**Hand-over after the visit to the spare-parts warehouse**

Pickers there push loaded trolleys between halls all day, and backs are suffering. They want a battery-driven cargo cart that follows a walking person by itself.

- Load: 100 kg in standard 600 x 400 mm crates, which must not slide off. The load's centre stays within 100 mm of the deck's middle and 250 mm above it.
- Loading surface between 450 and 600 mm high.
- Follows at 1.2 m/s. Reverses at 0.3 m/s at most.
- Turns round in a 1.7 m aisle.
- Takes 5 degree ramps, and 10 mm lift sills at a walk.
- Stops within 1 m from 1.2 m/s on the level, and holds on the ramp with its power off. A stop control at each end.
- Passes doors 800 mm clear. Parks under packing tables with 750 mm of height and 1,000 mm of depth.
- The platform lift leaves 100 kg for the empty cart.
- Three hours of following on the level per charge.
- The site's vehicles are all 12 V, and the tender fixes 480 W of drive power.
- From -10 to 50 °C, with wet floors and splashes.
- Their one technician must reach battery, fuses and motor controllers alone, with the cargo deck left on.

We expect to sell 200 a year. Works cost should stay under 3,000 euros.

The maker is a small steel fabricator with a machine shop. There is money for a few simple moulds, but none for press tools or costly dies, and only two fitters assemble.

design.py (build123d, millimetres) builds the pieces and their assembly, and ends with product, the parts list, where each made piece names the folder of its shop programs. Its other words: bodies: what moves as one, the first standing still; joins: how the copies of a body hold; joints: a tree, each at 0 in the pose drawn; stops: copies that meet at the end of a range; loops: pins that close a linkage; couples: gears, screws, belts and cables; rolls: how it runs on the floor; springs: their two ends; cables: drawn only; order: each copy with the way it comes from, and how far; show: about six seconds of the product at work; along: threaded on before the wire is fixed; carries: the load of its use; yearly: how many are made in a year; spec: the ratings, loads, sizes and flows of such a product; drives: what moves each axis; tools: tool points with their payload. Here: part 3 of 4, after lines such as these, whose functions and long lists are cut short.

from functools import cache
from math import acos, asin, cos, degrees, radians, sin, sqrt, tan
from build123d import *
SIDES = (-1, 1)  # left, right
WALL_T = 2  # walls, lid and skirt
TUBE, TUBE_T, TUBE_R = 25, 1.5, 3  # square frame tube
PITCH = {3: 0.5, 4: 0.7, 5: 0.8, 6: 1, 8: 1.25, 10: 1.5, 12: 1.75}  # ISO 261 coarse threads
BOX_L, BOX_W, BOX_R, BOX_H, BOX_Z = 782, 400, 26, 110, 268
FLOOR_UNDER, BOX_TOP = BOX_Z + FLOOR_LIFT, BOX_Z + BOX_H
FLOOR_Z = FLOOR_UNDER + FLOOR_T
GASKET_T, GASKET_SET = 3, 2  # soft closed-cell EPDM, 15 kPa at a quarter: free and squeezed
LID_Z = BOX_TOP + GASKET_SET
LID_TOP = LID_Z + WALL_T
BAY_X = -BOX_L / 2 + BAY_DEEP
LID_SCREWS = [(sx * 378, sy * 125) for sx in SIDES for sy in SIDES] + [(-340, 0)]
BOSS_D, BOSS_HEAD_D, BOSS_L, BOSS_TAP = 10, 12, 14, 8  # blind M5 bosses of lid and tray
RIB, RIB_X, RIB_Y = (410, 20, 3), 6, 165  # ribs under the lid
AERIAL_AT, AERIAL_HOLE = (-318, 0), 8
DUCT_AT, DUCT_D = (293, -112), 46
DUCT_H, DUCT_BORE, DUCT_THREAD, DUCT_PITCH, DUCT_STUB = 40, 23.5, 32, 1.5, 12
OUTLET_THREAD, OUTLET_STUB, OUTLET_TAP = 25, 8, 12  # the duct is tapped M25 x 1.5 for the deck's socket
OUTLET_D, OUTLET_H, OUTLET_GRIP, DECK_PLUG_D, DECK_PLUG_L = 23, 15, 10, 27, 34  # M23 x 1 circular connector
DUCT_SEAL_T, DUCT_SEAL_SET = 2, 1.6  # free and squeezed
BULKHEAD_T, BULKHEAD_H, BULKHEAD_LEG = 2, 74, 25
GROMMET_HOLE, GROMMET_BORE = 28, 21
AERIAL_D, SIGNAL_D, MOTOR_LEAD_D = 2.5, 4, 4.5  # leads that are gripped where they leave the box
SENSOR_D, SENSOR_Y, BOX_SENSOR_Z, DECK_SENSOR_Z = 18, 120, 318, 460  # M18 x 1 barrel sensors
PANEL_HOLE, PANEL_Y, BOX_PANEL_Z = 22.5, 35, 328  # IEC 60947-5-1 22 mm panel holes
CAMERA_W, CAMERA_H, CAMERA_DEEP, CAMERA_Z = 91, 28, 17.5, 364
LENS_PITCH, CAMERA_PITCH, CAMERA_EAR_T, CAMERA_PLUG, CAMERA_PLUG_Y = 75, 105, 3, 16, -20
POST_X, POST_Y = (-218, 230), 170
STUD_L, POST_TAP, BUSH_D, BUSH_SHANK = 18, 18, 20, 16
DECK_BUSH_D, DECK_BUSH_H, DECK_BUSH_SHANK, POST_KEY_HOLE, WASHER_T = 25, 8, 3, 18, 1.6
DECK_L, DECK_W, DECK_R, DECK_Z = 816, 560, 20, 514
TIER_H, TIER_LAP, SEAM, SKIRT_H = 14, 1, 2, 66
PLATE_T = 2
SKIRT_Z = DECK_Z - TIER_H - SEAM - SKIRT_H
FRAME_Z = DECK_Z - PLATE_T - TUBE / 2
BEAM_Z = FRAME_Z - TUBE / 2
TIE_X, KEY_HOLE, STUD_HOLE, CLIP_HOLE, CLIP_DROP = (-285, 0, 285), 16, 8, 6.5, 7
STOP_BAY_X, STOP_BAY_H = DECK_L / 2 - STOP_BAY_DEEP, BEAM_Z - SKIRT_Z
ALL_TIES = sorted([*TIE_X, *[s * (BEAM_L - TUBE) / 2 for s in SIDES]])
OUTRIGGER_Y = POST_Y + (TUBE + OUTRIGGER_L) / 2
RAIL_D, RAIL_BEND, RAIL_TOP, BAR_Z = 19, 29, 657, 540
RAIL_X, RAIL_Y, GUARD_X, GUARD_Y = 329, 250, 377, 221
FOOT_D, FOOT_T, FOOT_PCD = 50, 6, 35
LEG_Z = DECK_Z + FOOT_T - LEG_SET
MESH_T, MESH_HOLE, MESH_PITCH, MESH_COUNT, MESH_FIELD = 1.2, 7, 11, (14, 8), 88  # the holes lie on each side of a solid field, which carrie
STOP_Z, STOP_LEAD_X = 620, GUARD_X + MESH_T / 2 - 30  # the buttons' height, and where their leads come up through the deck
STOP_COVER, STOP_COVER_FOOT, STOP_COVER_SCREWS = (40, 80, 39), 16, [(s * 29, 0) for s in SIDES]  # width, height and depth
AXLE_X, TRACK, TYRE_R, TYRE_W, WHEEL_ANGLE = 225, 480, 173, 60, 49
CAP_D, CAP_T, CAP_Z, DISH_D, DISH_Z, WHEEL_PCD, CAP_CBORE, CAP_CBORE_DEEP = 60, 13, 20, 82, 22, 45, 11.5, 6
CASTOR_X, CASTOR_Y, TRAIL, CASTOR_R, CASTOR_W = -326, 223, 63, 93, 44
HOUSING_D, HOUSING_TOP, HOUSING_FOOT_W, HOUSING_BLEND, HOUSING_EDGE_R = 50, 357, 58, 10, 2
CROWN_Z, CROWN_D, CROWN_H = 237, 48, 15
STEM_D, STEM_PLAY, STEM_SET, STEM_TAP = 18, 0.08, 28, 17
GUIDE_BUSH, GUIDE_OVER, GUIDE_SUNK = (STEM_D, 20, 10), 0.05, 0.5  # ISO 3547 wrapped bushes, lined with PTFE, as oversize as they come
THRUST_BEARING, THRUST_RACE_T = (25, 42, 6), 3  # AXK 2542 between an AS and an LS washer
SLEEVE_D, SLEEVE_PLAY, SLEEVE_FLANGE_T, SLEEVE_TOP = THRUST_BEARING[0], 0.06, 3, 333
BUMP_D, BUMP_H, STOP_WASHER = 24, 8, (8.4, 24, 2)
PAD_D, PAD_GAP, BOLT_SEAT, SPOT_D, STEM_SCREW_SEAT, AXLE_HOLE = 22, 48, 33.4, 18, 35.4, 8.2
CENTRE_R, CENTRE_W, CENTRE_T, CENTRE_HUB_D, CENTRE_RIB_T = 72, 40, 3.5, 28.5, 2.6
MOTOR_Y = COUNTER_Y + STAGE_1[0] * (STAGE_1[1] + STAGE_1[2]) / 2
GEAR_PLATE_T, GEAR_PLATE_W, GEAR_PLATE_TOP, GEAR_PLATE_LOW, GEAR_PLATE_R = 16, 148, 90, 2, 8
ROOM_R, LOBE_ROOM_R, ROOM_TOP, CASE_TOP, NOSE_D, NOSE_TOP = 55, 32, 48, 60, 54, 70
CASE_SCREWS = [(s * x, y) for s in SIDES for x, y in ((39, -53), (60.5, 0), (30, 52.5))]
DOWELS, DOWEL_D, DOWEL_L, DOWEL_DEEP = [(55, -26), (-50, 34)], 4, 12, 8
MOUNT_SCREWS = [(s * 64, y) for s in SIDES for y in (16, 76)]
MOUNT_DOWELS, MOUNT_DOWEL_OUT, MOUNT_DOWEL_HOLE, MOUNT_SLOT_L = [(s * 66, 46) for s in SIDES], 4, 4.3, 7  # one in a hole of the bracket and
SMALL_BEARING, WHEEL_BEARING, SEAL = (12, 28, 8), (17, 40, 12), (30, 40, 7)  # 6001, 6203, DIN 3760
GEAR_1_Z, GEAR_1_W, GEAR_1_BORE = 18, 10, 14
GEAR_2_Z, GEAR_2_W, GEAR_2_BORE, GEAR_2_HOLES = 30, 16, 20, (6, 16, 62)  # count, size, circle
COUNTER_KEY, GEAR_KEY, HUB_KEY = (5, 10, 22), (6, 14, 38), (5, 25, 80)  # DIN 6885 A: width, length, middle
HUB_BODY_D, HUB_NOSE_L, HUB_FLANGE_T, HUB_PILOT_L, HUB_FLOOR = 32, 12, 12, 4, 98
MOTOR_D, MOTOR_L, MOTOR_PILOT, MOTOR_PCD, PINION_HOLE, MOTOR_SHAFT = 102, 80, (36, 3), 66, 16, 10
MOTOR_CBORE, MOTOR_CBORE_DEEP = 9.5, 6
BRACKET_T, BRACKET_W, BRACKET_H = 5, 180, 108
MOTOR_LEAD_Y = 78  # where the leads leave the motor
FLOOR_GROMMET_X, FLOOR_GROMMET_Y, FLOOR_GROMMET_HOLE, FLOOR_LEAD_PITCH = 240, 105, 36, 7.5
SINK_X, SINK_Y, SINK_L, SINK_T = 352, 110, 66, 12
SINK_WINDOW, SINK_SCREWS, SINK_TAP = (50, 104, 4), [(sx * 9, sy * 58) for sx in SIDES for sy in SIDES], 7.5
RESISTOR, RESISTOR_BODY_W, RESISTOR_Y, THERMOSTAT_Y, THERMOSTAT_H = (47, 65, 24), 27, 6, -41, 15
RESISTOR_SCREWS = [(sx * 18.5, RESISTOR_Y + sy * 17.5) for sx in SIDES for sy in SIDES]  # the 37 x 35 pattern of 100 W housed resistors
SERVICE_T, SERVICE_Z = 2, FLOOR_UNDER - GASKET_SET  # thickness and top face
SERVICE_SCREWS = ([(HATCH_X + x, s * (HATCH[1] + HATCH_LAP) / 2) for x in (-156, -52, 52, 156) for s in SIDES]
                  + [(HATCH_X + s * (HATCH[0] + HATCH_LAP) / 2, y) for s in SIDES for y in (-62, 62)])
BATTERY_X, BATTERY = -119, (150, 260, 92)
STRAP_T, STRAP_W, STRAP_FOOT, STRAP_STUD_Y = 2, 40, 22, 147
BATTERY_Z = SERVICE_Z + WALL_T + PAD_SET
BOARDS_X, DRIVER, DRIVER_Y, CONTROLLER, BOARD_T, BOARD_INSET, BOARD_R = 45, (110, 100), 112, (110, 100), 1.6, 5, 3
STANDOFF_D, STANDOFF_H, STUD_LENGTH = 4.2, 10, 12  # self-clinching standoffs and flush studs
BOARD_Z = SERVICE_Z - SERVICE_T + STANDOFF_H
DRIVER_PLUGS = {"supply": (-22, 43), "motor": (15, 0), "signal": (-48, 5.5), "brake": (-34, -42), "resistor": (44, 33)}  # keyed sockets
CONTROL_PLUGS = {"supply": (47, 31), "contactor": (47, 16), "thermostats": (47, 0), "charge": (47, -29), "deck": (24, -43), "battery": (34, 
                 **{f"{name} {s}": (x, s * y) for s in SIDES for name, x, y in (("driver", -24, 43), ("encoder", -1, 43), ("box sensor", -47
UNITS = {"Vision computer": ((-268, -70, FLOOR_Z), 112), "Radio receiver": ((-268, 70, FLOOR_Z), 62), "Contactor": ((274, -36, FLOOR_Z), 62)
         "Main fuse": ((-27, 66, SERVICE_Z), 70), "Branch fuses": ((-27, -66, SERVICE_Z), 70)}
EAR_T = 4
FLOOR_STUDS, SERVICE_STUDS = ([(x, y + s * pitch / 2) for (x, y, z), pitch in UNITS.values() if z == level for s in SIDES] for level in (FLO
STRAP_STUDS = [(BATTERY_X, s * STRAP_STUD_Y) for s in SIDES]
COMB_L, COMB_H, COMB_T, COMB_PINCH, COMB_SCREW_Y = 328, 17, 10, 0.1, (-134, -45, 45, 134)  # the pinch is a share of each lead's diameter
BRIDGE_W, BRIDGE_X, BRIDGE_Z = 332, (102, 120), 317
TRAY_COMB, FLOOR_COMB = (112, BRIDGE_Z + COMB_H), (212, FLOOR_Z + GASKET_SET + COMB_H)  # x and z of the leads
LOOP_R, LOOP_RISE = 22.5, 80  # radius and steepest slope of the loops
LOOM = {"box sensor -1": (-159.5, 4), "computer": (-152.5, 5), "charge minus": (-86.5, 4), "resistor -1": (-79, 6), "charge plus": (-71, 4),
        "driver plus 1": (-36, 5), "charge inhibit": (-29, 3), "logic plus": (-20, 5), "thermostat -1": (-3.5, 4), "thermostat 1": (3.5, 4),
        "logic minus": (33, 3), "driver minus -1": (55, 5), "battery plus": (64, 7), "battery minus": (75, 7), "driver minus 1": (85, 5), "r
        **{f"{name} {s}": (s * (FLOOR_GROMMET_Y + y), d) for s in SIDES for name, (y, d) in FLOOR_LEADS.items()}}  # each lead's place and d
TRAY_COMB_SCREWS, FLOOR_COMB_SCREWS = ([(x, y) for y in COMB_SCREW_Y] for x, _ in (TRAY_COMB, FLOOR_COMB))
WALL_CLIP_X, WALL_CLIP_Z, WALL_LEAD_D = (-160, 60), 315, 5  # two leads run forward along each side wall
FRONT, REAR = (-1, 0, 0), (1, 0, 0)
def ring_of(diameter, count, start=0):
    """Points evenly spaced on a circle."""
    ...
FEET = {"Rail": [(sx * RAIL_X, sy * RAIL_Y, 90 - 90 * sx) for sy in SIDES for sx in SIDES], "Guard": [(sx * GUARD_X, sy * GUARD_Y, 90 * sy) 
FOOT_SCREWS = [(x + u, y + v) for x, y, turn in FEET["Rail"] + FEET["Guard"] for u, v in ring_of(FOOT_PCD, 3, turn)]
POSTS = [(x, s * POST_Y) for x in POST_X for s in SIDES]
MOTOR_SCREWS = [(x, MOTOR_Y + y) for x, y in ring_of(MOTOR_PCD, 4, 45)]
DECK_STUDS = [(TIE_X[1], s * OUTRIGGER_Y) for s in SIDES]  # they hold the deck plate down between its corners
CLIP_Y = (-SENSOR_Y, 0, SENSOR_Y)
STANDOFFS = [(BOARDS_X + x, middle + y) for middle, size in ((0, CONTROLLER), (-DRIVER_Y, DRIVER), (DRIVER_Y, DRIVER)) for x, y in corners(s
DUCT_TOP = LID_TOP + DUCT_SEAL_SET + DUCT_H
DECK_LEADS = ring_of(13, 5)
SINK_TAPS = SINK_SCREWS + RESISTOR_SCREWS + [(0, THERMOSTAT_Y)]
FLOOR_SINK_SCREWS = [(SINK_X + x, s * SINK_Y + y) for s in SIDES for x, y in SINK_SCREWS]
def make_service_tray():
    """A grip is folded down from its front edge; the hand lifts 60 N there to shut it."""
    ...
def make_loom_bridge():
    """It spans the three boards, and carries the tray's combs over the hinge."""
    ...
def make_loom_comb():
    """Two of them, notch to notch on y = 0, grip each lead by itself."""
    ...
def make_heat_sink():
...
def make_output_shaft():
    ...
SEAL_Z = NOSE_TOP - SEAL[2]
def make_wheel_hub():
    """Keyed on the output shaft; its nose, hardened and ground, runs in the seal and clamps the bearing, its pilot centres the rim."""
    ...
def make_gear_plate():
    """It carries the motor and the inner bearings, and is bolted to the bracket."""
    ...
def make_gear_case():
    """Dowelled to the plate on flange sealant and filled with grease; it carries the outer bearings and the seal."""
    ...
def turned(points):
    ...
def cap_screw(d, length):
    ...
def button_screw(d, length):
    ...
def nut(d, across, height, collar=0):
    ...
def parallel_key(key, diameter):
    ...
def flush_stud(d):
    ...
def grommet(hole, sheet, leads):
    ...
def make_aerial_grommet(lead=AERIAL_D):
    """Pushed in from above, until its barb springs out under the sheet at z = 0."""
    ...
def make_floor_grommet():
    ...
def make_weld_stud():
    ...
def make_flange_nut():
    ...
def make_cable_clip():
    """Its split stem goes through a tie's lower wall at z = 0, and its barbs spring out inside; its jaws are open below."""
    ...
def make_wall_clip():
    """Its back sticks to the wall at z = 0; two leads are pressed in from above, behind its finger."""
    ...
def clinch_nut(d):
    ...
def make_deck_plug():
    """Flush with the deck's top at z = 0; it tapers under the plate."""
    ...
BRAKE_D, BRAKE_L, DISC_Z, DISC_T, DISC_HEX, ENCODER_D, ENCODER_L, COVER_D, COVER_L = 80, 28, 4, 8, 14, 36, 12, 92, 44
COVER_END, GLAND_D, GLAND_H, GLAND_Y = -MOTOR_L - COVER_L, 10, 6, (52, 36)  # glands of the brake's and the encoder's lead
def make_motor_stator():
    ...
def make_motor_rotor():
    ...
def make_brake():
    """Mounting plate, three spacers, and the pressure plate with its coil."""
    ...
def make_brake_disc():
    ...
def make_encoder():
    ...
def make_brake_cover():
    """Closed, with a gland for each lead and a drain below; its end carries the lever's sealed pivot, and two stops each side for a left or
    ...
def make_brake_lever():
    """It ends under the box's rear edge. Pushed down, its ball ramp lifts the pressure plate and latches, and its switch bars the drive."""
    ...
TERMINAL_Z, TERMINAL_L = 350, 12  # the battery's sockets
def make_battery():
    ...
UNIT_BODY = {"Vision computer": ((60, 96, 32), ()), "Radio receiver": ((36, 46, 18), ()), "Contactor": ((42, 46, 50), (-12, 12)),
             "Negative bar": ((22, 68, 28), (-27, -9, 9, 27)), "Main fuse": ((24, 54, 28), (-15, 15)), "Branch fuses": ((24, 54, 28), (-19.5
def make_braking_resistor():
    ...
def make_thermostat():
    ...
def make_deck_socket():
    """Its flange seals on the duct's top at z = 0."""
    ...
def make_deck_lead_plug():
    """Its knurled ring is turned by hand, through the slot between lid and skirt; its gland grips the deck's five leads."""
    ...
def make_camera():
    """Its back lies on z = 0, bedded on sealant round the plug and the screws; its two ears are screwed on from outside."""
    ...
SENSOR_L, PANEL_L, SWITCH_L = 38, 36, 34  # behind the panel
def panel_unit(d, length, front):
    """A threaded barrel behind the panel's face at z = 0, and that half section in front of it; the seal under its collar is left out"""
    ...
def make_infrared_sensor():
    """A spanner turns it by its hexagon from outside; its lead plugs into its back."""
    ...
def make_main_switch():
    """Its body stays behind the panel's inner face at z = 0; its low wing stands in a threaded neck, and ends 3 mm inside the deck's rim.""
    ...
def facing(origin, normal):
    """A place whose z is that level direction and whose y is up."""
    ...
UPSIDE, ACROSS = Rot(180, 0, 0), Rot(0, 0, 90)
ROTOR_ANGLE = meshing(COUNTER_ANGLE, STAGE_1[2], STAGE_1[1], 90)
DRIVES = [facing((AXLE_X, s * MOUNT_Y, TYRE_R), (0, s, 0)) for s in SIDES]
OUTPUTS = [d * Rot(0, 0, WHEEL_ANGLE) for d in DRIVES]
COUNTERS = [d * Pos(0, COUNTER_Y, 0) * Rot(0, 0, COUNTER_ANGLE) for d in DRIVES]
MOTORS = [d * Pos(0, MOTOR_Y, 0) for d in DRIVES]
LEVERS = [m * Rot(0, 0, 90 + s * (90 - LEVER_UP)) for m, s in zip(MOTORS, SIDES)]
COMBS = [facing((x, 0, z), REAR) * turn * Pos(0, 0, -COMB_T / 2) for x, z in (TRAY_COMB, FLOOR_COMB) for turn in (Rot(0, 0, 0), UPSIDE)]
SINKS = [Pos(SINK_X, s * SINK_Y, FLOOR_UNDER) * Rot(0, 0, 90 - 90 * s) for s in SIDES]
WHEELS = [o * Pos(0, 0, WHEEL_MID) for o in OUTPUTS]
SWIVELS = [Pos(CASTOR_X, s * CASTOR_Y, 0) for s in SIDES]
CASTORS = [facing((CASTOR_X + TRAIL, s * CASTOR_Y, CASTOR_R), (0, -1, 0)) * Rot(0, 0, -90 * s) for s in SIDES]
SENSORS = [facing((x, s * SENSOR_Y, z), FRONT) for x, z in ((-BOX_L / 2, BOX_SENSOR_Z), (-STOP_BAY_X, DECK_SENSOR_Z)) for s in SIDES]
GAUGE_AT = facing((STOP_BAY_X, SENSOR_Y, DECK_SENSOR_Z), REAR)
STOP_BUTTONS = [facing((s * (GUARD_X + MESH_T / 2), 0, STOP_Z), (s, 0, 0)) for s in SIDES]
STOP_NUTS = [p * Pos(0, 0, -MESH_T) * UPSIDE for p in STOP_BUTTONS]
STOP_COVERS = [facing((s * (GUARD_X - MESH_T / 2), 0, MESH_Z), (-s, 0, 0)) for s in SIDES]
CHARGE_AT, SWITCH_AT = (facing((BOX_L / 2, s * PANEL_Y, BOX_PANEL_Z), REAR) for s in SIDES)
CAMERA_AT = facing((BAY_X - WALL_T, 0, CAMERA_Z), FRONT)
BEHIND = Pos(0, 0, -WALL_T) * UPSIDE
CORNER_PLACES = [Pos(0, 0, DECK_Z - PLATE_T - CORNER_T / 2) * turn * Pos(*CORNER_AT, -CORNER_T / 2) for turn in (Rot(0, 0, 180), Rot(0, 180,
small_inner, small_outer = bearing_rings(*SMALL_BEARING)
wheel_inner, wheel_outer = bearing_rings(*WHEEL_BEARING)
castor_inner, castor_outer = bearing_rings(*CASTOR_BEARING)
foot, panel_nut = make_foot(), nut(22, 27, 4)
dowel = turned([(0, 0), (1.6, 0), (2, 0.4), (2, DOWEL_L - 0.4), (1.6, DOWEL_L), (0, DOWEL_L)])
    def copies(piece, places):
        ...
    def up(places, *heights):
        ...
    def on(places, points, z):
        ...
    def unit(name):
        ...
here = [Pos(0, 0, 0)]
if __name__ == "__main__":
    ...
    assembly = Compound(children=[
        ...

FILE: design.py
        Pos(0, 0, LID_Z) * make_lid(),  # Lid-1
        *copies(make_lid_rib(), [facing((RIB_X, s * RIB_Y + RIB[2] / 2, LID_Z - RIB[1] / 2), (0, -1, 0)) for s in SIDES]),  # Lid rib
        *copies(button_screw(5, 8), on(here, LID_SCREWS, LID_TOP)),  # Lid screw, thread lock
        Pos(*DUCT_AT, LID_TOP + DUCT_SEAL_SET) * make_cable_duct(),  # Cable duct-1
        Pos(*DUCT_AT, DUCT_TOP) * make_deck_socket(),  # Deck socket-1
        Pos(*DUCT_AT, DUCT_TOP) * make_deck_lead_plug(),  # Deck lead plug-1
        Pos(*DUCT_AT, LID_TOP) * plain_ring(DUCT_THREAD + 0.4, DUCT_D, DUCT_SEAL_T),  # Duct seal-1
        Pos(*DUCT_AT, LID_Z) * UPSIDE * nut(DUCT_THREAD, 41, 6),  # Duct nut-1
        Pos(*AERIAL_AT, LID_Z) * make_aerial_grommet(),  # Aerial grommet-1
        *copies(make_front_post(), on(here, POSTS[:2], LID_TOP)),  # Front post
        *copies(make_rear_post(), on(here, POSTS[2:], LID_TOP)),  # Rear post
        *copies(make_deck_bush(), on(here, POSTS, BEAM_Z)),  # Deck bush
        *copies(plain_ring(8.4, 16, WASHER_T), on(here, POSTS, BEAM_Z + DECK_BUSH_SHANK)),  # Deck washer
        *copies(cap_screw(8, 25), on(here, POSTS, BEAM_Z + DECK_BUSH_SHANK + WASHER_T)),  # Deck screw, thread lock
        *copies(make_deck_plug(), on(here, POSTS, DECK_Z)),  # Deck plug
        *copies(make_deck_beam(), [Pos(0, s * POST_Y, FRAME_Z) for s in SIDES]),  # Deck beam
        *copies(make_deck_tie(), [Pos(x, 0, FRAME_Z) * ACROSS for x in ALL_TIES]),  # Deck tie
        *copies(make_cable_clip(), [Pos(x, y, BEAM_Z) for x in TIE_X[:2] for y in CLIP_Y]),  # Cable clip
        *copies(make_outrigger(), [Pos(x, s * OUTRIGGER_Y, FRAME_Z) * ACROSS for x in TIE_X for s in SIDES]),  # Outrigger
        *copies(make_corner_plate(), CORNER_PLACES),  # Corner plate
        Pos(0, 0, SKIRT_Z) * make_deck_skirt(),  # Deck skirt-1
        Pos(0, 0, SKIRT_Z) * make_skirt_flange(),  # Skirt flange-1
        facing((WALL_T - STOP_BAY_X, 0, SKIRT_Z), FRONT) * make_front_stop_bay(),  # Front stop bay-1
        facing((STOP_BAY_X - WALL_T, 0, SKIRT_Z), REAR) * make_rear_stop_bay(),  # Rear stop bay-1
        Pos(0, 0, DECK_Z - TIER_H) * make_deck_rim(),  # Deck rim-1
        Pos(0, 0, DECK_Z - PLATE_T) * make_deck_plate(),  # Deck plate-1
        *copies(make_weld_stud(), [p * UPSIDE for p in on(here, DECK_STUDS, DECK_Z - PLATE_T)]),  # Deck stud
        *copies(make_flange_nut(), [p * UPSIDE for p in on(here, DECK_STUDS, DECK_Z - PLATE_T - TUBE_T)]),  # Deck nut
        *copies(make_rail_hoop(), [Pos(0, s * RAIL_Y, LEG_Z) for s in SIDES]),  # Rail hoop
        *copies(make_rail_bar(), [Pos(0, s * RAIL_Y, BAR_Z) for s in SIDES]),  # Rail bar
        *copies(foot, [Pos(x, y, DECK_Z) * Rot(0, 0, turn) for x, y, turn in FEET["Rail"]]),  # Rail foot
        *copies(make_guard_hoop(), [Pos(s * GUARD_X, 0, LEG_Z) * ACROSS for s in SIDES]),  # Guard hoop
        *copies(make_guard_bar(), [Pos(s * GUARD_X, 0, BAR_Z) * ACROSS for s in SIDES]),  # Guard bar
        *copies(make_guard_mesh(), [facing((s * GUARD_X - MESH_T / 2, 0, (BAR_Z + RAIL_TOP) / 2), REAR) for s in SIDES]),  # Guard mesh
        *copies(foot, [Pos(x, y, DECK_Z) * Rot(0, 0, turn) for x, y, turn in FEET["Guard"]]),  # Guard foot
        *copies(make_stop_cover(), STOP_COVERS),  # Stop cover
        *copies(clinch_nut(4), on(STOP_COVERS, STOP_COVER_SCREWS, WALL_T)),  # Cover nut
        *copies(button_screw(4, 8), [p * UPSIDE for p in on(STOP_COVERS, STOP_COVER_SCREWS, -MESH_T)]),  # Cover screw, thread lock
        *copies(make_aerial_grommet(SIGNAL_D), [Pos(s * STOP_LEAD_X, 0, DECK_Z - PLATE_T) for s in SIDES]),  # Stop grommet
        *copies(button_screw(4, 14), on(here, FOOT_SCREWS, DECK_Z + FOOT_T)),  # Foot screw, thread lock
        *copies(make_gear_plate(), DRIVES),  # Gear plate
        *copies(make_gear_case(), DRIVES),  # Gear case
        *copies(cap_screw(5, 55), on(DRIVES, CASE_SCREWS, CASE_TOP)),  # Case screw, thread lock
        *copies(dowel, on(DRIVES, DOWELS, GEAR_PLATE_T - DOWEL_L + 5)),  # Case dowel
        *copies(dowel, on(DRIVES, MOUNT_DOWELS, -MOUNT_DOWEL_OUT)),  # Drive dowel
        *copies(cap_screw(8, 20), [p * UPSIDE for p in on(DRIVES, MOUNT_SCREWS, -BRACKET_T)]),  # Drive screw, thread lock
        *copies(make_motor_stator(), MOTORS),  # Motor stator
        *copies(make_motor_rotor(), [m * Rot(0, 0, ROTOR_ANGLE) for m in MOTORS]),  # Motor rotor
        *copies(make_brake(), MOTORS),  # Brake
        *copies(make_brake_disc(), [m * Rot(0, 0, ROTOR_ANGLE) for m in MOTORS]),  # Brake disc
        *copies(make_encoder(), MOTORS),  # Encoder
        *copies(make_brake_cover(), MOTORS),  # Brake cover
        *copies(make_brake_lever(), LEVERS),  # Brake lever
        *copies(cap_screw(5, 18), on(DRIVES, MOTOR_SCREWS, GEAR_PLATE_T - MOTOR_CBORE_DEEP)),  # Motor screw, thread lock
        *copies(make_countershaft(), COUNTERS),  # Countershaft
        *copies(parallel_key(COUNTER_KEY, GEAR_1_BORE), COUNTERS),  # Counter key
        *copies(make_counter_gear(), up(COUNTERS, GEAR_1_Z)),  # Counter gear
        *copies(small_inner, up(COUNTERS, TAIL_Z, ROOM_TOP)),  # Counter bearing inner ring
        *copies(small_outer, up(COUNTERS, TAIL_Z, ROOM_TOP)),  # Counter bearing outer ring
        *copies(make_output_shaft(), OUTPUTS),  # Output shaft
        *copies(parallel_key(GEAR_KEY, GEAR_2_BORE), OUTPUTS),  # Gear key
        *copies(make_output_gear(), up(OUTPUTS, GEAR_2_Z)),  # Output gear
        *copies(plain_ring(17.1, 24, ROOM_TOP - GEAR_2_Z - GEAR_2_W), up(OUTPUTS, GEAR_2_Z + GEAR_2_W)),  # Support ring
        *copies(small_inner, up(OUTPUTS, TAIL_Z)),  # Tail bearing inner ring
        *copies(small_outer, up(OUTPUTS, TAIL_Z)),  # Tail bearing outer ring
        *copies(wheel_inner, up(OUTPUTS, ROOM_TOP)),  # Wheel bearing inner ring
        *copies(wheel_outer, up(OUTPUTS, ROOM_TOP)),  # Wheel bearing outer ring
        *copies(turned([(SEAL[0] / 2, 1), (18, 3), (18, 0), (SEAL[1] / 2, 0), (SEAL[1] / 2, SEAL[2]), (15.5, SEAL[2]), (15.5, 5), (SEAL[0] / 2, 2)]), up(DRIVES, SEAL_Z)),  # Shaft seal
        *copies(parallel_key(HUB_KEY, WHEEL_BEARING[0]), OUTPUTS),  # Hub key

        *copies(make_wheel_hub(), OUTPUTS),  # Wheel hub
        *copies(plain_ring(13, 24, 2.5), up(OUTPUTS, HUB_FLOOR)),  # Shaft washer
        *copies(nut(12, 18, 10.8, 3.6), up(OUTPUTS, HUB_FLOOR + 2.5)),  # Shaft nut
        *copies(make_rim(), WHEELS),  # Rim
        *copies(make_drive_tyre(), WHEELS),  # Drive tyre
        *copies(make_hub_cap(), up(WHEELS, CAP_Z)),  # Hub cap
        *copies(cap_screw(6, 30), on(WHEELS, ring_of(WHEEL_PCD, 4), CAP_Z + CAP_T - CAP_CBORE_DEEP)),  # Wheel screw, thread lock
        *copies(make_housing_cap(), up(SWIVELS, HOUSING_TOP)),  # Housing cap
        *copies(make_swivel_sleeve(), up(SWIVELS, SLEEVE_LOW)),  # Swivel sleeve
        *copies(plain_ring(STEM_D, GUIDE_BUSH[1] + GUIDE_OVER, GUIDE_BUSH[2]), up(SWIVELS, *GUIDE_Z)),  # Guide bush
        *copies(plain_ring(*THRUST_BEARING[:2], THRUST_BEARING[2] - THRUST_RACE_T), up(SWIVELS, SPRING_TOP + THRUST_RACE_T)),  # Thrust bearing
        *copies(plain_ring(*THRUST_BEARING[:2], THRUST_RACE_T), up(SWIVELS, SPRING_TOP)),  # Thrust bearing race
        *copies(make_castor_spring(), up(SWIVELS, CROWN_Z)),  # Castor spring
        *copies(plain_ring(STEM_D - 0.5, BUMP_D, BUMP_H), up(SWIVELS, CROWN_Z)),  # Bump ring
        *copies(make_castor_stem(), up(SWIVELS, CROWN_Z - STEM_SET)),  # Castor stem
        *copies(plain_ring(*STOP_WASHER), up(SWIVELS, SLEEVE_TOP)),  # Stop washer
        *copies(button_screw(8, 16), up(SWIVELS, SLEEVE_TOP + STOP_WASHER[2])),  # Stop screw, thread lock
        *copies(make_castor_fork(), up(SWIVELS, CROWN_Z)),  # Castor fork
        *copies(cap_screw(8, 20), [p * UPSIDE for p in up(SWIVELS, CROWN_Z - STEM_SCREW_SEAT)]),  # Stem screw, thread lock
        *copies(make_castor_centre(), CASTORS),  # Castor centre
        *copies(make_castor_tyre(), CASTORS),  # Castor tyre
        *copies(castor_inner, up(CASTORS, -CENTRE_W / 2, SPACER_L / 2)),  # Castor bearing inner ring
        *copies(castor_outer, up(CASTORS, -CENTRE_W / 2, SPACER_L / 2)),  # Castor bearing outer ring
        *copies(make_bearing_spacer(), up(CASTORS, -SPACER_L / 2)),  # Bearing spacer
        *copies(make_axle_bush(), up(CASTORS, -CENTRE_W / 2 - AXLE_BUSH_L, CENTRE_W / 2)),  # Axle bush
        *copies(button_screw(8, 80), up(CASTORS, BOLT_SEAT)),  # Axle bolt
        *copies(nut(8, 13, 6.8, 2.4), [p * UPSIDE for p in up(CASTORS, -BOLT_SEAT)]),  # Axle nut
        Pos(0, 0, SERVICE_Z - SERVICE_T) * make_service_tray(),  # Service tray-1
        Pos(0, 0, SERVICE_Z) * make_tray_gasket(),  # Tray gasket-1
        *copies(button_screw(5, 8), [p * UPSIDE for p in on(here, SERVICE_SCREWS, SERVICE_Z - SERVICE_T)]),  # Tray screw, thread lock
        Pos(BATTERY_X, 0, SERVICE_Z) * make_battery_tray(),  # Battery tray-1
        Pos(BATTERY_X, 0, SERVICE_Z + WALL_T) * make_battery_pad(),  # Battery pad-1
        Pos(BATTERY_X, 0, BATTERY_Z) * make_battery(),  # Battery-1
        Pos(BATTERY_X, 0, SERVICE_Z) * make_battery_strap(),  # Battery strap-1
        *copies(flush_stud(5), on(here, STRAP_STUDS, SERVICE_Z - SERVICE_T)),  # Strap stud
        *copies(nut(5, 8, 4.7, 1.5), on(here, STRAP_STUDS, SERVICE_Z + STRAP_T)),  # Strap nut
        *copies(plain_ring(3, STANDOFF_D, STANDOFF_H), on(here, STANDOFFS, SERVICE_Z - SERVICE_T)),  # Standoff
        Pos(BOARDS_X, 0, BOARD_Z) * make_control_board(),  # Control board-1
        *copies(make_driver_board(), [Pos(BOARDS_X, s * DRIVER_Y, BOARD_Z) for s in SIDES]),  # Driver board
        *copies(button_screw(3, 6), on(here, STANDOFFS, BOARD_Z + BOARD_T)),  # Board screw, thread lock
        unit("Main fuse"),  # Main fuse-1
        unit("Branch fuses"),  # Branch fuses-1
        unit("Vision computer"),  # Vision computer-1
        unit("Radio receiver"),  # Radio receiver-1
        unit("Contactor"),  # Contactor-1
        unit("Negative bar"),  # Negative bar-1
        *copies(make_heat_sink(), SINKS),  # Heat sink
        *copies(button_screw(4, 8), on(here, FLOOR_SINK_SCREWS, FLOOR_Z)),  # Sink screw, thread lock
        *copies(make_braking_resistor(), SINKS),  # Braking resistor
        *copies(button_screw(4, 10), on(SINKS, RESISTOR_SCREWS, EAR_T)),  # Resistor screw, thread lock
        *copies(make_thermostat(), on(SINKS, [(0, THERMOSTAT_Y)], 0)),  # Thermostat
        Pos(0, 0, 0) * make_loom_bridge(),  # Loom bridge-1
        *copies(clinch_nut(5), [p * UPSIDE for p in on(here, TRAY_COMB_SCREWS, BRIDGE_Z - WALL_T)]),  # Loom nut
        *copies(make_loom_comb(), COMBS),  # Loom comb
        *copies(button_screw(5, 40), on(here, TRAY_COMB_SCREWS, TRAY_COMB[1] + COMB_H) + on(here, FLOOR_COMB_SCREWS, FLOOR_COMB[1] + COMB_H)),  # Loom screw, thread lock
        *copies(make_wall_clip(), [facing((x, s * (BOX_W / 2 - WALL_T), WALL_CLIP_Z), (0, -s, 0)) for s in SIDES for x in WALL_CLIP_X]),  # Wall clip
        *copies(flush_stud(4), on(here, FLOOR_STUDS, FLOOR_UNDER) + on(here, SERVICE_STUDS, SERVICE_Z - SERVICE_T)),  # Unit stud
        *copies(nut(4, 7, 3.2, 1.8), on(here, FLOOR_STUDS, FLOOR_Z + EAR_T) + on(here, SERVICE_STUDS, SERVICE_Z + EAR_T)),  # Unit nut
        *copies(make_floor_grommet(), [Pos(FLOOR_GROMMET_X, s * FLOOR_GROMMET_Y, FLOOR_UNDER) * Rot(0, 0, 90 - 90 * s) for s in SIDES]),  # Floor grommet
        *copies(grommet(GROMMET_HOLE, BULKHEAD_T, [(0, 0, GROMMET_BORE)]), [facing((CASTOR_X - BULKHEAD_T / 2, s * SENSOR_Y, BOX_SENSOR_Z), REAR) for s in SIDES]),  # Grommet
        CAMERA_AT * make_camera(),  # Camera-1
        *copies(button_screw(4, 8), [CAMERA_AT * Pos(s * CAMERA_PITCH / 2, 0, CAMERA_EAR_T) for s in SIDES]),  # Camera screw, thread lock
        *copies(clinch_nut(4), [CAMERA_AT * Pos(s * CAMERA_PITCH / 2, 0, 0) * BEHIND for s in SIDES]),  # Camera nut
        *copies(make_infrared_sensor(), SENSORS),  # Infrared sensor
        *copies(nut(SENSOR_D, 27, 8), [p * BEHIND for p in SENSORS[:2]]),  # Sensor weld nut
        *copies(nut(SENSOR_D, 24, 4), [p * BEHIND for p in SENSORS[2:]]),  # Sensor nut
        *copies(panel_unit(22, PANEL_L, [(15, 0), (15, 8), (9, 8), (9, 14), (20, 14), (20, 22, 3), (8, 26)]), STOP_BUTTONS),  # Emergency stop button
        GAUGE_AT * panel_unit(22, PANEL_L, [(14.5, 0), (14.5, 7), (13, 8)]),  # Battery gauge-1
        CHARGE_AT * panel_unit(22, PANEL_L, [(15, 0), (15, 3), (12, 3), (12, 12)]),  # Charge socket-1
        SWITCH_AT * Pos(0, 0, -WALL_T) * make_main_switch(),  # Main switch-1
        *copies(panel_nut, [STOP_NUTS[0], GAUGE_AT * BEHIND, CHARGE_AT * BEHIND, SWITCH_AT, STOP_NUTS[1]]),  # Panel nut
    ])


# ---------------------------------------------------------------- product
GREY, BLACK, YELLOW, DARK = "#8c8c8c paint", "#2b2a2a paint", "#efd045 paint", "black plastic"
STEEL, SHEET, ALUMINIUM, CASTING, GEAR_STEEL, SHAFT_STEEL = "mild steel S235", "steel DC01", "aluminium 6061-T6", "aluminium A356", "case-hardening steel 16MnCr5", "alloy steel 42CrMo4"
MOTOR = ("permanent-magnet DC motor 12 V 240 W 2400 rpm with pinion shaft, shaft seal, suppression capacitors, magnetic encoder "
         "and spring-applied brake 1 N m with latching release lever and lever switch")
THRUST = "needle roller thrust bearing AXK 2542 with AS and LS washers, greased"
STAY = "oil-damped lid stay 15/6, 85 mm stroke, 400 N at 30 mm/s as it extends, with end stop and 6 mm eyes"
LOCK = ", thread lock"
UP, DOWN = (0, 0, 1), (0, 0, -1)


def made(name, material, finish, folder=None, **more):
    return {name: {"folder": folder or name.lower().replace(" ", "_"), "material": material, "finish": finish, **more}}


def bought(name, what, finish=None, grams=None, **more):
    return {name: {"bought": what, **({"finish": finish} if finish else {}), **({"grams": grams} if grams else {}), **more}}


def bearing(name, number):
    return bought(f"{name} bearing inner ring", f"BEARING {number}") | bought(f"{name} bearing outer ring", f"BEARING {number}")


def thread(male, d, start, end, at=(0, 0), pitch=None):
    return {"male": male, "d": d, "pitch": pitch or PITCH[d], "from": [*at, start], "to": [*at, end]}


def each(name, *numbers):
    return [f"{name}-{n}" for n in numbers]


def run(name, count, k=1):
    """The k-th set of so many copies."""
    return each(name, *range(count * (k - 1) + 1, count * k + 1))


def rings(name, n):
    return [f"{name} bearing inner ring-{n}", f"{name} bearing outer ring-{n}"]


def put(copies, way=None, travel=None, **more):
    return {"put": [copies] if isinstance(copies, str) else copies, **({"from": list(way), "travel": travel} if way else {}), **more}


def group(name, *steps):
    return {"group": name, "steps": list(steps)}


def cable(d, finish, *corners, on_tray=0):
    """A cable along straight runs; a bend has a little over three diameters' radius, or its corner's fourth number. So many of its corners go with the tray."""
    points = [Vector(p[:3]) for p in corners]
    ways = [(b - a).normalized() for a, b in zip(points, points[1:])]
    through = [(0, points[0], ways[0])]
    for k, (p, a, b) in enumerate(zip(points[1:], ways, ways[1:]), 1):
        back = (*corners[k], 3.3 * d)[3] * tan(acos(max(-1, min(1, a.dot(b)))) / 2)
        through += [(k, q, way) for q, way in ((p - a * back, a), (p + b * back, b))[back < 0.1:] if (q - through[-1][1]).length > 0.2]
    through.append((len(ways), points[-1], ways[-1]))
    return {"d": d, "finish": finish, "through": [["tray" if k < on_tray else "frame", [round(v, 1) for v in p], [round(v, 3) for v in w]] for k, p, w in through]}


def loom(name, finish, start, x_in, x_out, end):
    """From the tray into line with its notch at x_in, through both pairs of combs and the loop between them, and on from x_out."""
    (y, d), (x0, z0), (x1, z1) = LOOM[name], TRAY_COMB, FLOOR_COMB
    lead, rise = LOOP_R * tan(radians(LOOP_RISE / 2)), radians(LOOP_RISE)
    fall = x1 - COMB_T / 2 - LOOP_R
    foot = fall - LOOP_R - lead * (1 + 2 * cos(rise))
    crest, top = foot + 2 * lead * cos(rise), z0 + 2 * lead * sin(rise)
    before = [*start, (x_in, y, z0), (x0, y, z0), (foot, y, z0, LOOP_R)]
    loop = [(x, y, z, LOOP_R) for x, z in ((crest, top), (fall, top), (fall, z1))]
    return cable(d, finish, *before, *loop, (x1, y, z1), (x_out, y, z1), *end, on_tray=len(before))


def on_tray(d, finish, *corners):
    return cable(d, finish, *corners, on_tray=len(corners))


def socket(board_y, at, z, dx=0, dy=0):
    """From a board's socket straight up to that height."""
    x, y = BOARDS_X + at[0] + dx, board_y + at[1] + dy
    return [(x, y, BOARD_Z + BOARD_T + 2), (x, y, z)]


def control(name, z, dy=0):
    return socket(0, CONTROL_PLUGS[name], z, 0, dy)


def driver(s, name, z, dx=0):
    return socket(s * DRIVER_Y, DRIVER_PLUGS[name], z, dx)


def stud(name, k, dx, dy=0, dz=0):
    """A lug on the k-th stud of a unit, and a point that far from it."""
    (x, y, foot), (body, studs) = UNITS[name][0], UNIT_BODY[name]
    z = foot + body[2] + 5 + dz
    return [(x, y + studs[k], z), (x + dx, y + studs[k] + dy, z)]


def unit_top(name, dx, dy, z):
    x, y, foot = UNITS[name][0]
    return [(x + dx, y + dy, foot + UNIT_BODY[name][0][2]), (x + dx, y + dy, z)]


def terminal(y, dx):
    """Out of one of the battery's sockets."""
    x = BATTERY_X + BATTERY[0] / 2 + TERMINAL_L
    return [(x, y, TERMINAL_Z), (x + dx, y, TERMINAL_Z)]


def switch(s, dx, dz=0):
    """A lug on one of the main switch's two studs."""
    x = BOX_L / 2 - WALL_T - SWITCH_L - 9
    return [(x, PANEL_Y + 11 * s, BOX_PANEL_Z + dz), (x - dx, PANEL_Y + 11 * s, BOX_PANEL_Z + dz)]


def charge(s, dx, dz=0):
    x = BOX_L / 2 - PANEL_L
    return [(x, 4 * s - PANEL_Y, BOX_PANEL_Z + dz), (x - dx, 4 * s - PANEL_Y, BOX_PANEL_Z + dz)]


def on_sink(s, y, h, z):
    """Straight up to that height from what stands on a sink."""
    return [(SINK_X, s * (SINK_Y + y), FLOOR_UNDER + h), (SINK_X, s * (SINK_Y + y), z)]


def resistor(s, z):
    return on_sink(s, RESISTOR_Y + 20, RESISTOR[2], z)


def thermostat(s, z):
    return on_sink(s, THERMOSTAT_Y, THERMOSTAT_H, z)


def duct(z):
    """From the deck's socket straight down to that height."""
    return [(*DUCT_AT, DUCT_TOP - OUTLET_STUB), (*DUCT_AT, z)]


RED_WIRE, BLACK_WIRE, GREY_WIRE = "red rubber", "black rubber", "grey rubber"
PANEL_X, CLIP_LEVEL = STOP_BAY_X - PANEL_L, FRAME_Z - TUBE / 2 - CLIP_DROP
MOTOR_Z = TYRE_R + MOTOR_Y
AERIAL_Z, GLAND_TOP, MOTOR_TOP = LID_TOP + 1.6, MOTOR_Z + COVER_D / 2 + GLAND_H, MOTOR_Z + MOTOR_D / 2 + 6
DRIVE_OUTLETS = {"encoder": (GLAND_Y[1], GLAND_TOP), "brake": (GLAND_Y[0], GLAND_TOP), "motor A": (MOTOR_LEAD_Y - 2.8, MOTOR_TOP), "motor B": (MOTOR_LEAD_Y + 2.8, MOTOR_TOP)}


def deck_plug(k, y):
    """The k-th lead out of the deck's plug, as far as y."""
    x, z = DECK_LEADS[k]
    return [(DUCT_AT[0] + x, v, DECK_SENSOR_Z + z) for v in (DUCT_AT[1] + DECK_PLUG_L, y)]


def deck_lead(s):
    """Along the clips under the deck to an infrared sensor."""
    return [(x, s * SENSOR_Y, z) for x, z in ((200, CLIP_LEVEL), (-298, CLIP_LEVEL), (-325, DECK_SENSOR_Z), (SENSOR_L - STOP_BAY_X, DECK_SENSOR_Z))]


def stop_lead(s, level):
    """From that level straight up through the deck to the underside of a stop button."""
    return [(s * STOP_LEAD_X, 0, z) for z in (level, STOP_Z - 11)]


def front_lead(name, s, k, start, x_in, end):
    """The k-th lead that turns back behind the floor's combs, and runs forward through the clips on that wall."""
    x, y, z = FLOOR_COMB[0] + 20 + 8 * k, s * (BOX_W / 2 - WALL_T - 2 - WALL_LEAD_D / 2), WALL_CLIP_Z + (2 * k - 1) * 2.5
    return loom(name, GREY_WIRE, start, x_in, x, [(x, y, z), (POST_X[0] + 20 * k - 20, y, z), *end])


def box_lead(s):
    """Through the bulkhead to an infrared sensor."""
    return [(x, s * SENSOR_Y, BOX_SENSOR_Z) for x in (-290, SENSOR_L - BOX_L / 2)]


def drive_lead(name, s, finish, start, x_in):
    """Through the loom, down through the floor's grommet and into the drive."""
    (y, _), (outlet, top) = LOOM[f"{name} {s}"], DRIVE_OUTLETS[name]
    step = 4 * list(DRIVE_OUTLETS).index(name)
    return loom(f"{name} {s}", finish, start, x_in, FLOOR_GROMMET_X, [(FLOOR_GROMMET_X, y, 264 - step), (AXLE_X, s * outlet, 226 - step), (AXLE_X, s * outlet, top)])


# Rails: the battery gives 12.8 V through the 60 A main fuse beside its terminal and the main switch, 10 mm2. Neither pole is on the steel.
#   Drive rail, 12.8 V, 40 A (72 A peak): contactor to the two driver boards and back to the negative bar, 6 mm2, XT60 plugs, a 30 A fuse on each board.
#     While both stop channels are closed, the control board precharges it through 22 ohm, so the contactor closes on 1.3 V and 45 A.
#   Logic rail, 12.8 V, 2.6 A: main switch, 6 mm2 to the 5 A branch fuse, 1 mm2 to the control board's VH plug; it feeds the computer, gauge, infrared sensors and the first stop channel.
#   5 V, 0.2 A: the control board's converter, for its controller, the encoders and the radio; each driver has a regulator for its amplifier.
#   Charge, 14.6 V, 10 A: socket, 15 A branch fuse, the battery's second socket, 2.5 mm2. Its protection board guards both sockets, and reports the charge to controller and gauge.
# Each motor (20 A, 36 A peak, 2 x 4 mm2) hangs on its driver's bridge, each brake (0.6 A) between the first stop channel and its driver's brake switch.
# Each braking resistor (15 A, 2 x 1.5 mm2) hangs on its driver's chopper. The choppers switch together, so the two share: they take 470 W, against 380 W in the hardest stop.
# Down 5 degrees each takes 68 W, which warms its sink by 13 K in 2 minutes, 25 K in 5 and 60 K at most. Its thermostat (2 x 0.34 mm2) stops the cart at 75 C, also if a chopper fails short.
# Each encoder, infrared sensor and the radio has its input on the control board; the camera is on the computer's USB, the computer on the RS-232 line.
# Both stop buttons lie in two channels. The first (1.6 A) runs on through both thermostats, and is the only feed of the contactor's coil, both brake coils and the precharge.
# The second runs on through the charge socket's inhibit contact and, in the encoder leads, both brake levers' switches, and gates contactor, precharge, bridges and brakes;
# the controller reads it through 47 kohm and can't drive it. Either alone takes the drive rail off and lets the brakes close, whatever the controller does;
# it won't start while they disagree. There is no fan: the steel box sheds the 25 W of boards and computer.
# Every lead leaves the service tray through the combs at its hinge, so the tray swings down with its plugs in. The deck comes off after one plug on the duct.
CABLES = [
    # supply
    on_tray(7, RED_WIRE, *terminal(122, 14), *stud("Main fuse", 1, 86)[::-1]),
    loom("battery plus", RED_WIRE, [*stud("Main fuse", 0, 11, 1), (12, 55, 313)], 106, 221, [(277, 62, 318), *switch(1, 12)[::-1]]),
    cable(7, RED_WIRE, *switch(-1, 15), *stud("Contactor", 1, 14, 12)[::-1]),
    loom("battery minus", BLACK_WIRE, [*terminal(102, 9), (1, 97, 347)], 106, 220, stud("Negative bar", 2, -12)[::-1]),
    loom("driver plus -1", RED_WIRE, driver(-1, "supply", 325, 3.6), 100, 223, stud("Contactor", 0, -14, -16)[::-1]),
    loom("driver plus 1", RED_WIRE, [*driver(1, "supply", 326, 3.6), (77, 5, 333)], 92, 225, stud("Contactor", 0, -25, 5)[::-1]),
    loom("driver minus -1", BLACK_WIRE, driver(-1, "supply", 347, -3.6), 100, 219, stud("Negative bar", 1, -11)[::-1]),
    loom("driver minus 1", BLACK_WIRE, [*driver(1, "supply", 328, -3.6), (69, 100, 346)], 104, 219, stud("Negative bar", 3, -11)[::-1]),
    loom("logic plus", RED_WIRE, stud("Branch fuses", 2, 56, 24), 105, 225, stud("Contactor", 1, -25, 2)[::-1]),
    on_tray(3, RED_WIRE, *stud("Branch fuses", 3, 12), (65, 10, 311), *control("supply", 312, -2)[::-1]),
    loom("logic minus", BLACK_WIRE, control("supply", TRAY_COMB[1], 2), 110, 218, stud("Negative bar", 0, -10)[::-1]),
    loom("contactor", GREY_WIRE, control("contactor", TRAY_COMB[1], -4), 110, 260, [(260, -13, FLOOR_COMB[1])]),
    loom("precharge", RED_WIRE, control("contactor", TRAY_COMB[1], 4), 110, 220, [(253, -21, 337), *stud("Contactor", 0, -4, 5, 3)[::-1]]),
    # charging
    loom("charge plus", RED_WIRE, [*stud("Branch fuses", 1, 12, -2), (27, -77, 316)], 107, 217, [(278, -73, 297), *charge(1, 11)[::-1]]),
    on_tray(4, RED_WIRE, *terminal(-122, 19), *stud("Branch fuses", 0, 21)[::-1]),
    loom("charge minus", BLACK_WIRE, terminal(-102, 8), 107, 220, [(274, -72, 323), *charge(-1, 9)[::-1]]),
    loom("charge inhibit", GREY_WIRE, control("charge", TRAY_COMB[1]), 110, 220, [(254, -10, 305), (283, -5, 312), *charge(0, 9, -7)[::-1]]),
    on_tray(3, GREY_WIRE, *terminal(112, 10), (52, 69, 314), *control("battery", 303)[::-1]),
    # drives
    on_tray(5, GREY_WIRE, *control("driver -1", 310), *driver(-1, "signal", 325)[::-1]),
    on_tray(5, GREY_WIRE, *control("driver 1", 297), (24, 44, 346), *driver(1, "signal", 306)[::-1]),
    drive_lead("motor A", -1, RED_WIRE, [*driver(-1, "motor", 315, -3.6), (65, -121, 330)], 106),
    drive_lead("motor A", 1, RED_WIRE, driver(1, "motor", 321, -3.6), 84),
    drive_lead("motor B", -1, BLACK_WIRE, driver(-1, "motor", 350, 3.6), 106),
    drive_lead("motor B", 1, BLACK_WIRE, driver(1, "motor", 321, 3.6), 106),
    drive_lead("brake", -1, BLACK_WIRE, driver(-1, "brake", 347), 105),
    drive_lead("brake", 1, BLACK_WIRE, driver(1, "brake", 306), 106),
    drive_lead("encoder", -1, GREY_WIRE, control("encoder -1", 334), 69),
    drive_lead("encoder", 1, GREY_WIRE, control("encoder 1", 305), 97),
    loom("resistor -1", BLACK_WIRE, driver(-1, "resistor", TRAY_COMB[1]), 110, 241, [(308, -113, 318), *resistor(-1, 333)[::-1]]),
    loom("resistor 1", BLACK_WIRE, driver(1, "resistor", TRAY_COMB[1]), 110, 219, resistor(1, 332)[::-1]),
    loom("thermostat -1", GREY_WIRE, control("thermostats", TRAY_COMB[1], -3.5), 110, 217, [(290, -4, 306), *thermostat(-1, 310)[::-1]]),
    loom("thermostat 1", GREY_WIRE, control("thermostats", TRAY_COMB[1], 3.5), 110, 219, [(283, 26, 312), *thermostat(1, 309)[::-1]]),
    # deck: one lead to the socket on the duct, long enough to lay the lid aside, and five from its plug
    loom("deck", BLACK_WIRE, control("deck", 306), 98, 251, [(256, -108, 317), (262, -177, 343), (309, -185, 304), *duct(316)[::-1]]),
    cable(SIGNAL_D, GREY_WIRE, *deck_plug(0, 0), *stop_lead(1, DECK_SENSOR_Z)),
    cable(SIGNAL_D, GREY_WIRE, *deck_plug(1, SENSOR_Y), (325, SENSOR_Y, DECK_SENSOR_Z), (PANEL_X, SENSOR_Y, DECK_SENSOR_Z)),
    cable(SIGNAL_D, GREY_WIRE, *deck_plug(2, -30), (200, 0, CLIP_LEVEL), *stop_lead(-1, CLIP_LEVEL)),
    cable(SIGNAL_D, GREY_WIRE, *deck_plug(3, -58), (255, -58, 470), *deck_lead(-1)),
    cable(SIGNAL_D, GREY_WIRE, *deck_plug(4, 60), *deck_lead(1)),
    # front bay
    front_lead("box sensor -1", -1, 0, [*control("box sensor -1", 311), (19, -82, 325)], 101, box_lead(-1)),
    front_lead("box sensor 1", 1, 0, [*control("box sensor 1", 311), (49, 104, 337)], 103, box_lead(1)),
    front_lead("computer", -1, 1, [*control("computer", 309), (42, -102, 334)], 103, unit_top("Vision computer", 15, -30, 330)[::-1]),
    front_lead("radio", 1, 1, [*control("radio", 304), (50, 107, 360)], 103, unit_top("Radio receiver", 8, 10, 330)[::-1]),
    cable(4, BLACK_WIRE, *unit_top("Vision computer", -15, 30, CAMERA_Z), (-305, CAMERA_PLUG_Y, CAMERA_Z), (BAY_X - WALL_T, CAMERA_PLUG_Y, CAMERA_Z)),
    # the aerial lies in a loop on the lid, outside the steel
    cable(AERIAL_D, GREY_WIRE, *unit_top("Radio receiver", -8, -10, 345), (-298, 20, 358), (*AERIAL_AT, 360), (*AERIAL_AT, AERIAL_Z + 10), (-316, 50, AERIAL_Z + 8), (-318, 105, AERIAL_Z), (-290, 115, AERIAL_Z),
          (-270, 70, AERIAL_Z), (-268, 10, AERIAL_Z), (-282, -36, AERIAL_Z), (-304, -30, AERIAL_Z), (-308, 40, AERIAL_Z), (-296, 90, AERIAL_Z), (-282, 70, AERIAL_Z), (-286, 25, AERIAL_Z)),
]

# The A356 castings are heat treated to T6 at the foundry, and the 42CrMo4 bar comes quenched and tempered
# The rim is coated black, with its skimmed face masked and bright
PIECES = (
    made("Box floor", STEEL, GREY) | made("Box wall", SHEET, GREY) | made("Floor crossmember", STEEL, GREY) | made("Post crossmember", STEEL, GREY)
    | made("Post bush", STEEL, GREY, threads=[thread(False, 10, BUSH_HEAD, -TUBE)]) | made("Bulkhead", STEEL, GREY) | made("Camera bay", SHEET, GREY) | made("Lid flange", STEEL, GREY)
    | made("Battery tray", SHEET, GREY) | made("Drive bracket", STEEL, GREY) | made("Castor housing", STEEL, GREY) | made("Lid gasket", "foam", "black rubber") | made("Lid", SHEET, GREY)
    | made("Lid rib", STEEL, GREY) | made("Screw boss", STEEL, GREY, threads=[thread(False, 5, GASKET_SET, GASKET_SET - BOSS_TAP)]) | made("Service tray", SHEET, GREY) | made("Tray gasket", "foam", "black rubber")
    | made("Cable duct", "acetal (POM)", "#8c8c8c plastic", threads=[thread(True, DUCT_THREAD, -DUCT_RELIEF[1], -DUCT_STUB, pitch=DUCT_PITCH),
                                                                     thread(False, OUTLET_THREAD, DUCT_H, DUCT_H - OUTLET_TAP, pitch=DUCT_PITCH)])
    | made("Front post", "free-cutting steel 11SMnPb30", GREY, threads=[thread(True, 10, -STUD_RELIEF[1], -STUD_L)])
    | made("Rear post", "free-cutting steel 11SMnPb30", GREY, threads=[thread(True, 10, -STUD_RELIEF[1], -STUD_L)])
    | made("Deck beam", STEEL, GREY) | made("Deck tie", STEEL, GREY) | made("Outrigger", STEEL, GREY) | made("Corner plate", STEEL, GREY) | made("Deck skirt", SHEET, GREY)
    | made("Skirt flange", SHEET, GREY) | made("Deck rim", SHEET, GREY) | made("Deck plate", STEEL, GREY) | made("Rail hoop", STEEL, BLACK) | made("Rail bar", STEEL, BLACK) | made("Rail foot", STEEL, BLACK, "foot")
    | made("Guard hoop", STEEL, YELLOW) | made("Guard bar", STEEL, YELLOW) | made("Guard mesh", SHEET, YELLOW) | made("Guard foot", STEEL, YELLOW, "foot")
    | made("Gear plate", ALUMINIUM, BLACK) | made("Gear case", ALUMINIUM, BLACK) | made("Countershaft", GEAR_STEEL, "steel")
    | made("Counter gear", GEAR_STEEL, "steel") | made("Output gear", GEAR_STEEL, "steel") | made("Output shaft", SHAFT_STEEL, "blackened steel") | made("Wheel hub", "steel C45", "blackened steel")
    | made("Rim", CASTING, "aluminium", inside=BLACK) | made("Drive tyre", "foam", "#302f2d rubber") | made("Hub cap", ALUMINIUM, "aluminium")
    | made("Housing cap", ALUMINIUM, GREY) | made("Swivel sleeve", "steel C45", "zinc steel") | made("Castor spring", "spring steel", "zinc steel") | made("Castor stem", SHAFT_STEEL, "chrome")
    | made("Castor fork", CASTING, BLACK) | made("Castor centre", "PA6-GF30", DARK) | made("Castor tyre", "rubber NR", "#302f2d rubber") | made("Bearing spacer", "free-cutting steel 11SMnPb30", "zinc steel")
    | made("Axle bush", "free-cutting steel 11SMnPb30", "zinc steel") | made("Battery pad", "foam", "black rubber") | made("Battery strap", STEEL, "zinc steel")
    | made("Floor lug", STEEL, GREY) | made("Tray lug", STEEL, GREY) | made("Deck bush", STEEL, GREY)
    | made("Control board", "FR4", "green") | made("Driver board", "FR4", "green")
    | made("Stay lug", STEEL, GREY) | made("Loom bridge", SHEET, GREY) | made("Loom comb", "acetal (POM)", DARK) | made("Front stop bay", SHEET, GREY) | made("Rear stop bay", SHEET, GREY) | made("Stop cover", SHEET, YELLOW)
    | made("Heat sink", "aluminium 6063-T6", "black anodised aluminium", threads=[thread(False, 4, 0, -SINK_TAP, at) for at in SINK_TAPS])
    | bought("Sink screw" + LOCK, "ISO7380 M4x8") | bought("Resistor screw" + LOCK, "ISO7380 M4x10") | bought("Loom screw" + LOCK, "ISO7380 M5x40") | bought("Loom nut", "CLINCH M5")
    | bought("Lid screw" + LOCK, "ISO7380 M5x8") | bought("Tray screw" + LOCK, "ISO7380 M5x8") | bought("Foot screw" + LOCK, "ISO7380 M4x14", "blackened steel")

    | bought("Camera screw" + LOCK, "ISO7380 M4x8") | bought("Cover screw" + LOCK, "ISO7380 M4x8") | bought("Board screw" + LOCK, "ISO7380 M3x6") | bought("Deck screw" + LOCK, "ISO4762 M8x25") | bought("Drive screw" + LOCK, "ISO4762 M8x20")
    | bought("Case screw" + LOCK, "ISO4762 M5x55") | bought("Motor screw" + LOCK, "ISO4762 M5x18") | bought("Wheel screw" + LOCK, "ISO4762 M6x30", "stainless steel") | bought("Stop screw" + LOCK, "ISO7380 M8x16")
    | bought("Stem screw" + LOCK, "ISO4762 M8x20") | bought("Axle bolt", "ISO7380 M8x80", "zinc steel") | bought("Axle nut", "ISO7040 M8") | bought("Shaft nut", "ISO7040 M12") | bought("Shaft washer", "ISO7089 M12")
    | bought("Case dowel", "ISO2338 4x12") | bought("Drive dowel", "ISO2338 4x12") | bought("Deck washer", "ISO7089 M8") | bought("Camera nut", "CLINCH M4") | bought("Cover nut", "CLINCH M4") | bought("Pin clip", "DIN6799 5") | bought("Standoff", "STANDOFF M3x10")
    | bought("Strap stud", "STUD M5x12") | bought("Strap nut", "ISO7040 M5") | bought("Unit stud", "STUD M4x12") | bought("Unit nut", "ISO10511 M4")
    | bearing("Counter", 6001) | bearing("Tail", 6001) | bearing("Wheel", 6203) | bearing("Castor", 608)
    | bought("Thrust bearing", THRUST, "steel", 18, material="steel") | bought("Thrust bearing race", THRUST, "steel", 21, material="steel")
    | bought("Guide bush", "PTFE-lined wrapped plain bearing ISO 3547 18x20x10", "bronze", 4, material="PTFE-lined steel")
    | bought("Counter key", "parallel key DIN 6885 A 5x5x10", "steel", material="steel") | bought("Gear key", "parallel key DIN 6885 A 6x6x14", "steel", material="steel")
    | bought("Hub key", "parallel key DIN 6885 A 5x5x25", "steel", material="steel") | bought("Support ring", "support washer DIN 988 17x24x2", "steel", material="steel")
    | bought("Stop washer", "large washer ISO 7093 M8, 300 HV", "zinc steel", material="steel") | bought("Hinge pin", "clevis pin 6x10 with groove", "zinc steel", material="steel")
    | bought("Deck plug", "flush blanking plug for an 18 mm hole", "#8c8c8c rubber", material="rubber EPDM")
    | bought("Shaft seal", "radial shaft seal DIN 3760 30x40x7", "black rubber", 8, material="rubber NBR") | bought("Bump ring", "polyurethane buffer ring 17.5x24x8, 90 Shore A", "black rubber", material="TPU")
    | bought("Grommet", "rubber grommet for a 28 mm hole", "black rubber", material="rubber EPDM") | bought("Aerial grommet", "push-in rubber grommet for an 8 mm hole", "black rubber", material="rubber EPDM")
    | bought("Stop grommet", "push-in rubber grommet for an 8 mm hole and a 4 mm lead", "black rubber", material="rubber EPDM")
    | bought("Floor grommet", "split cable entry grommet for a 36 mm hole and four leads", "black rubber", material="rubber EPDM")
    | bought("Duct seal", "sealing washer M32", "black rubber", material="rubber EPDM")
    | bought("Deck socket", "circular panel socket M23, 12 ways, 8 A, with a sealed M25x1.5 stub", "nickel", 55,
             threads=[thread(True, OUTLET_THREAD, 0, -OUTLET_STUB, pitch=DUCT_PITCH), thread(True, OUTLET_D, OUTLET_H - OUTLET_GRIP, OUTLET_H, pitch=1)])
    | bought("Deck lead plug", "keyed angled circular plug M23, 12 ways, 8 A, with a knurled ring and a gland for five leads", DARK, 90, threads=[thread(False, OUTLET_D, OUTLET_H - OUTLET_GRIP, OUTLET_H, pitch=1)])
    | bought("Cable clip", "open push-in cable clip for a 6.5 mm hole", DARK, material="PA6") | bought("Wall clip", "open self-adhesive cable clip for two leads", DARK, material="PA6")
    | bought("Stay tube", STAY, BLACK, 70) | bought("Stay rod", STAY, "chrome", 30)
    | bought("Deck stud", "weld stud ISO 13918 PT M5x10", "steel", material="steel", threads=[thread(True, 5, 0.8, 10)])
    | bought("Deck nut", "serrated flange nut DIN 6923 M5", "zinc steel", material="steel", threads=[thread(False, 5, 0, 5)])
    | bought("Duct nut", "gland lock nut M32x1.5", DARK, material="PA6", threads=[thread(False, DUCT_THREAD, 0, 6, pitch=DUCT_PITCH)])
    | bought("Sensor nut", "lock nut M18x1", DARK, material="PA6", threads=[thread(False, SENSOR_D, 0, 4, pitch=1)])
    | bought("Sensor weld nut", "hexagon weld nut M18x1", GREY, material="steel", threads=[thread(False, SENSOR_D, 0, 8, pitch=1)])
    | bought("Panel nut", "panel nut M22x1", DARK, material="PA6", threads=[thread(False, 22, 0, 4, pitch=1)])
    | bought("Motor stator", MOTOR, BLACK, 1550, threads=[thread(False, 5, 0, -10, at) for at in ring_of(MOTOR_PCD, 4, 45)]) | bought("Motor rotor", MOTOR, "steel", 800)
    | bought("Brake", MOTOR, "zinc steel", 480) | bought("Brake disc", MOTOR, DARK, 30) | bought("Encoder", MOTOR, DARK, 20) | bought("Brake cover", MOTOR, DARK, 55) | bought("Brake lever", MOTOR, BLACK, 90)
    | bought("Battery", "LiFePO4 battery pack 12.8 V 40 Ah 512 Wh with 80 A common-port protection board, thermistor, charge cut-off when full or cold, and isolated UART", "#2c4f8c plastic", 4900)
    | bought("Vision computer", "fanless vision computer 12 V 10 W, wide-range input, with USB and RS-232 port", BLACK, 320) | bought("Radio receiver", "433 MHz radio receiver 5 V with wire aerial", DARK, 30)
    | bought("Main fuse", "covered MIDI fuse holder with 60 A fuse", DARK, 60) | bought("Branch fuses", "two-way blade fuse holder with 5 A and 15 A fuses", DARK, 45)
    | bought("Contactor", "DC contactor 100 A, coil 12 V 4 W", DARK, 200) | bought("Negative bar", "bus bar 100 A with four studs", "brass", 90)
    | bought("Braking resistor", "aluminium-housed braking resistor 1 ohm 100 W with a two-core lead", "aluminium", 115)
    | bought("Thermostat", "bimetal thermal cut-out, normally closed, opens at 75 C, 5 A DC, with an M4 stud", DARK, 8, threads=[thread(True, 4, 0, -6)])
    | bought("Camera", "stereo depth camera USB 5 V 3 W", DARK, 61)
    | bought("Infrared sensor", "infrared proximity sensor M18 12 V 25 mA NPN", DARK, 25, threads=[thread(True, SENSOR_D, 0, -SENSOR_L, pitch=1)])
    | bought("Emergency stop button", "emergency stop switch 22 mm, latching, two normally closed contacts, 3 A, in a sealed clip-on block with a side lead", "red plastic", 45, threads=[thread(True, 22, 0, -PANEL_L, pitch=1)])
    | bought("Battery gauge", "state-of-charge display 22 mm 12 V with serial input", DARK, 20, threads=[thread(True, 22, 0, -PANEL_L, pitch=1)])
    | bought("Charge socket", "keyed charge socket 22 mm 15 A with cap and an inhibit contact that the plug opens", DARK, 30, threads=[thread(True, 22, 0, -PANEL_L, pitch=1)])
    | bought("Main switch", "battery isolator switch 12 V 100 A", DARK, 110, threads=[thread(True, 22, 0, 8, pitch=1)])
)

BOSSES = run("Screw boss", len(LID_SCREWS + SERVICE_SCREWS + FLOOR_COMB_SCREWS))
LID_BOSSES, TRAY_BOSSES, COMB_BOSSES = BOSSES[:len(LID_SCREWS)], BOSSES[len(LID_SCREWS):-len(COMB_SCREW_Y)], BOSSES[-len(COMB_SCREW_Y):]
TRAY_SCREWS, STAY_PARTS, STOP_BAYS = run("Tray screw" + LOCK, len(SERVICE_SCREWS)), ["Stay tube-1", "Stay rod-1"], ["Front stop bay-1", "Rear stop bay-1"]
UNIT_STUDS, UNIT_NUTS = (run(name, len(FLOOR_STUDS) + len(SERVICE_STUDS)) for name in ("Unit stud", "Unit nut"))
ON_FLOOR = len(FLOOR_STUDS)
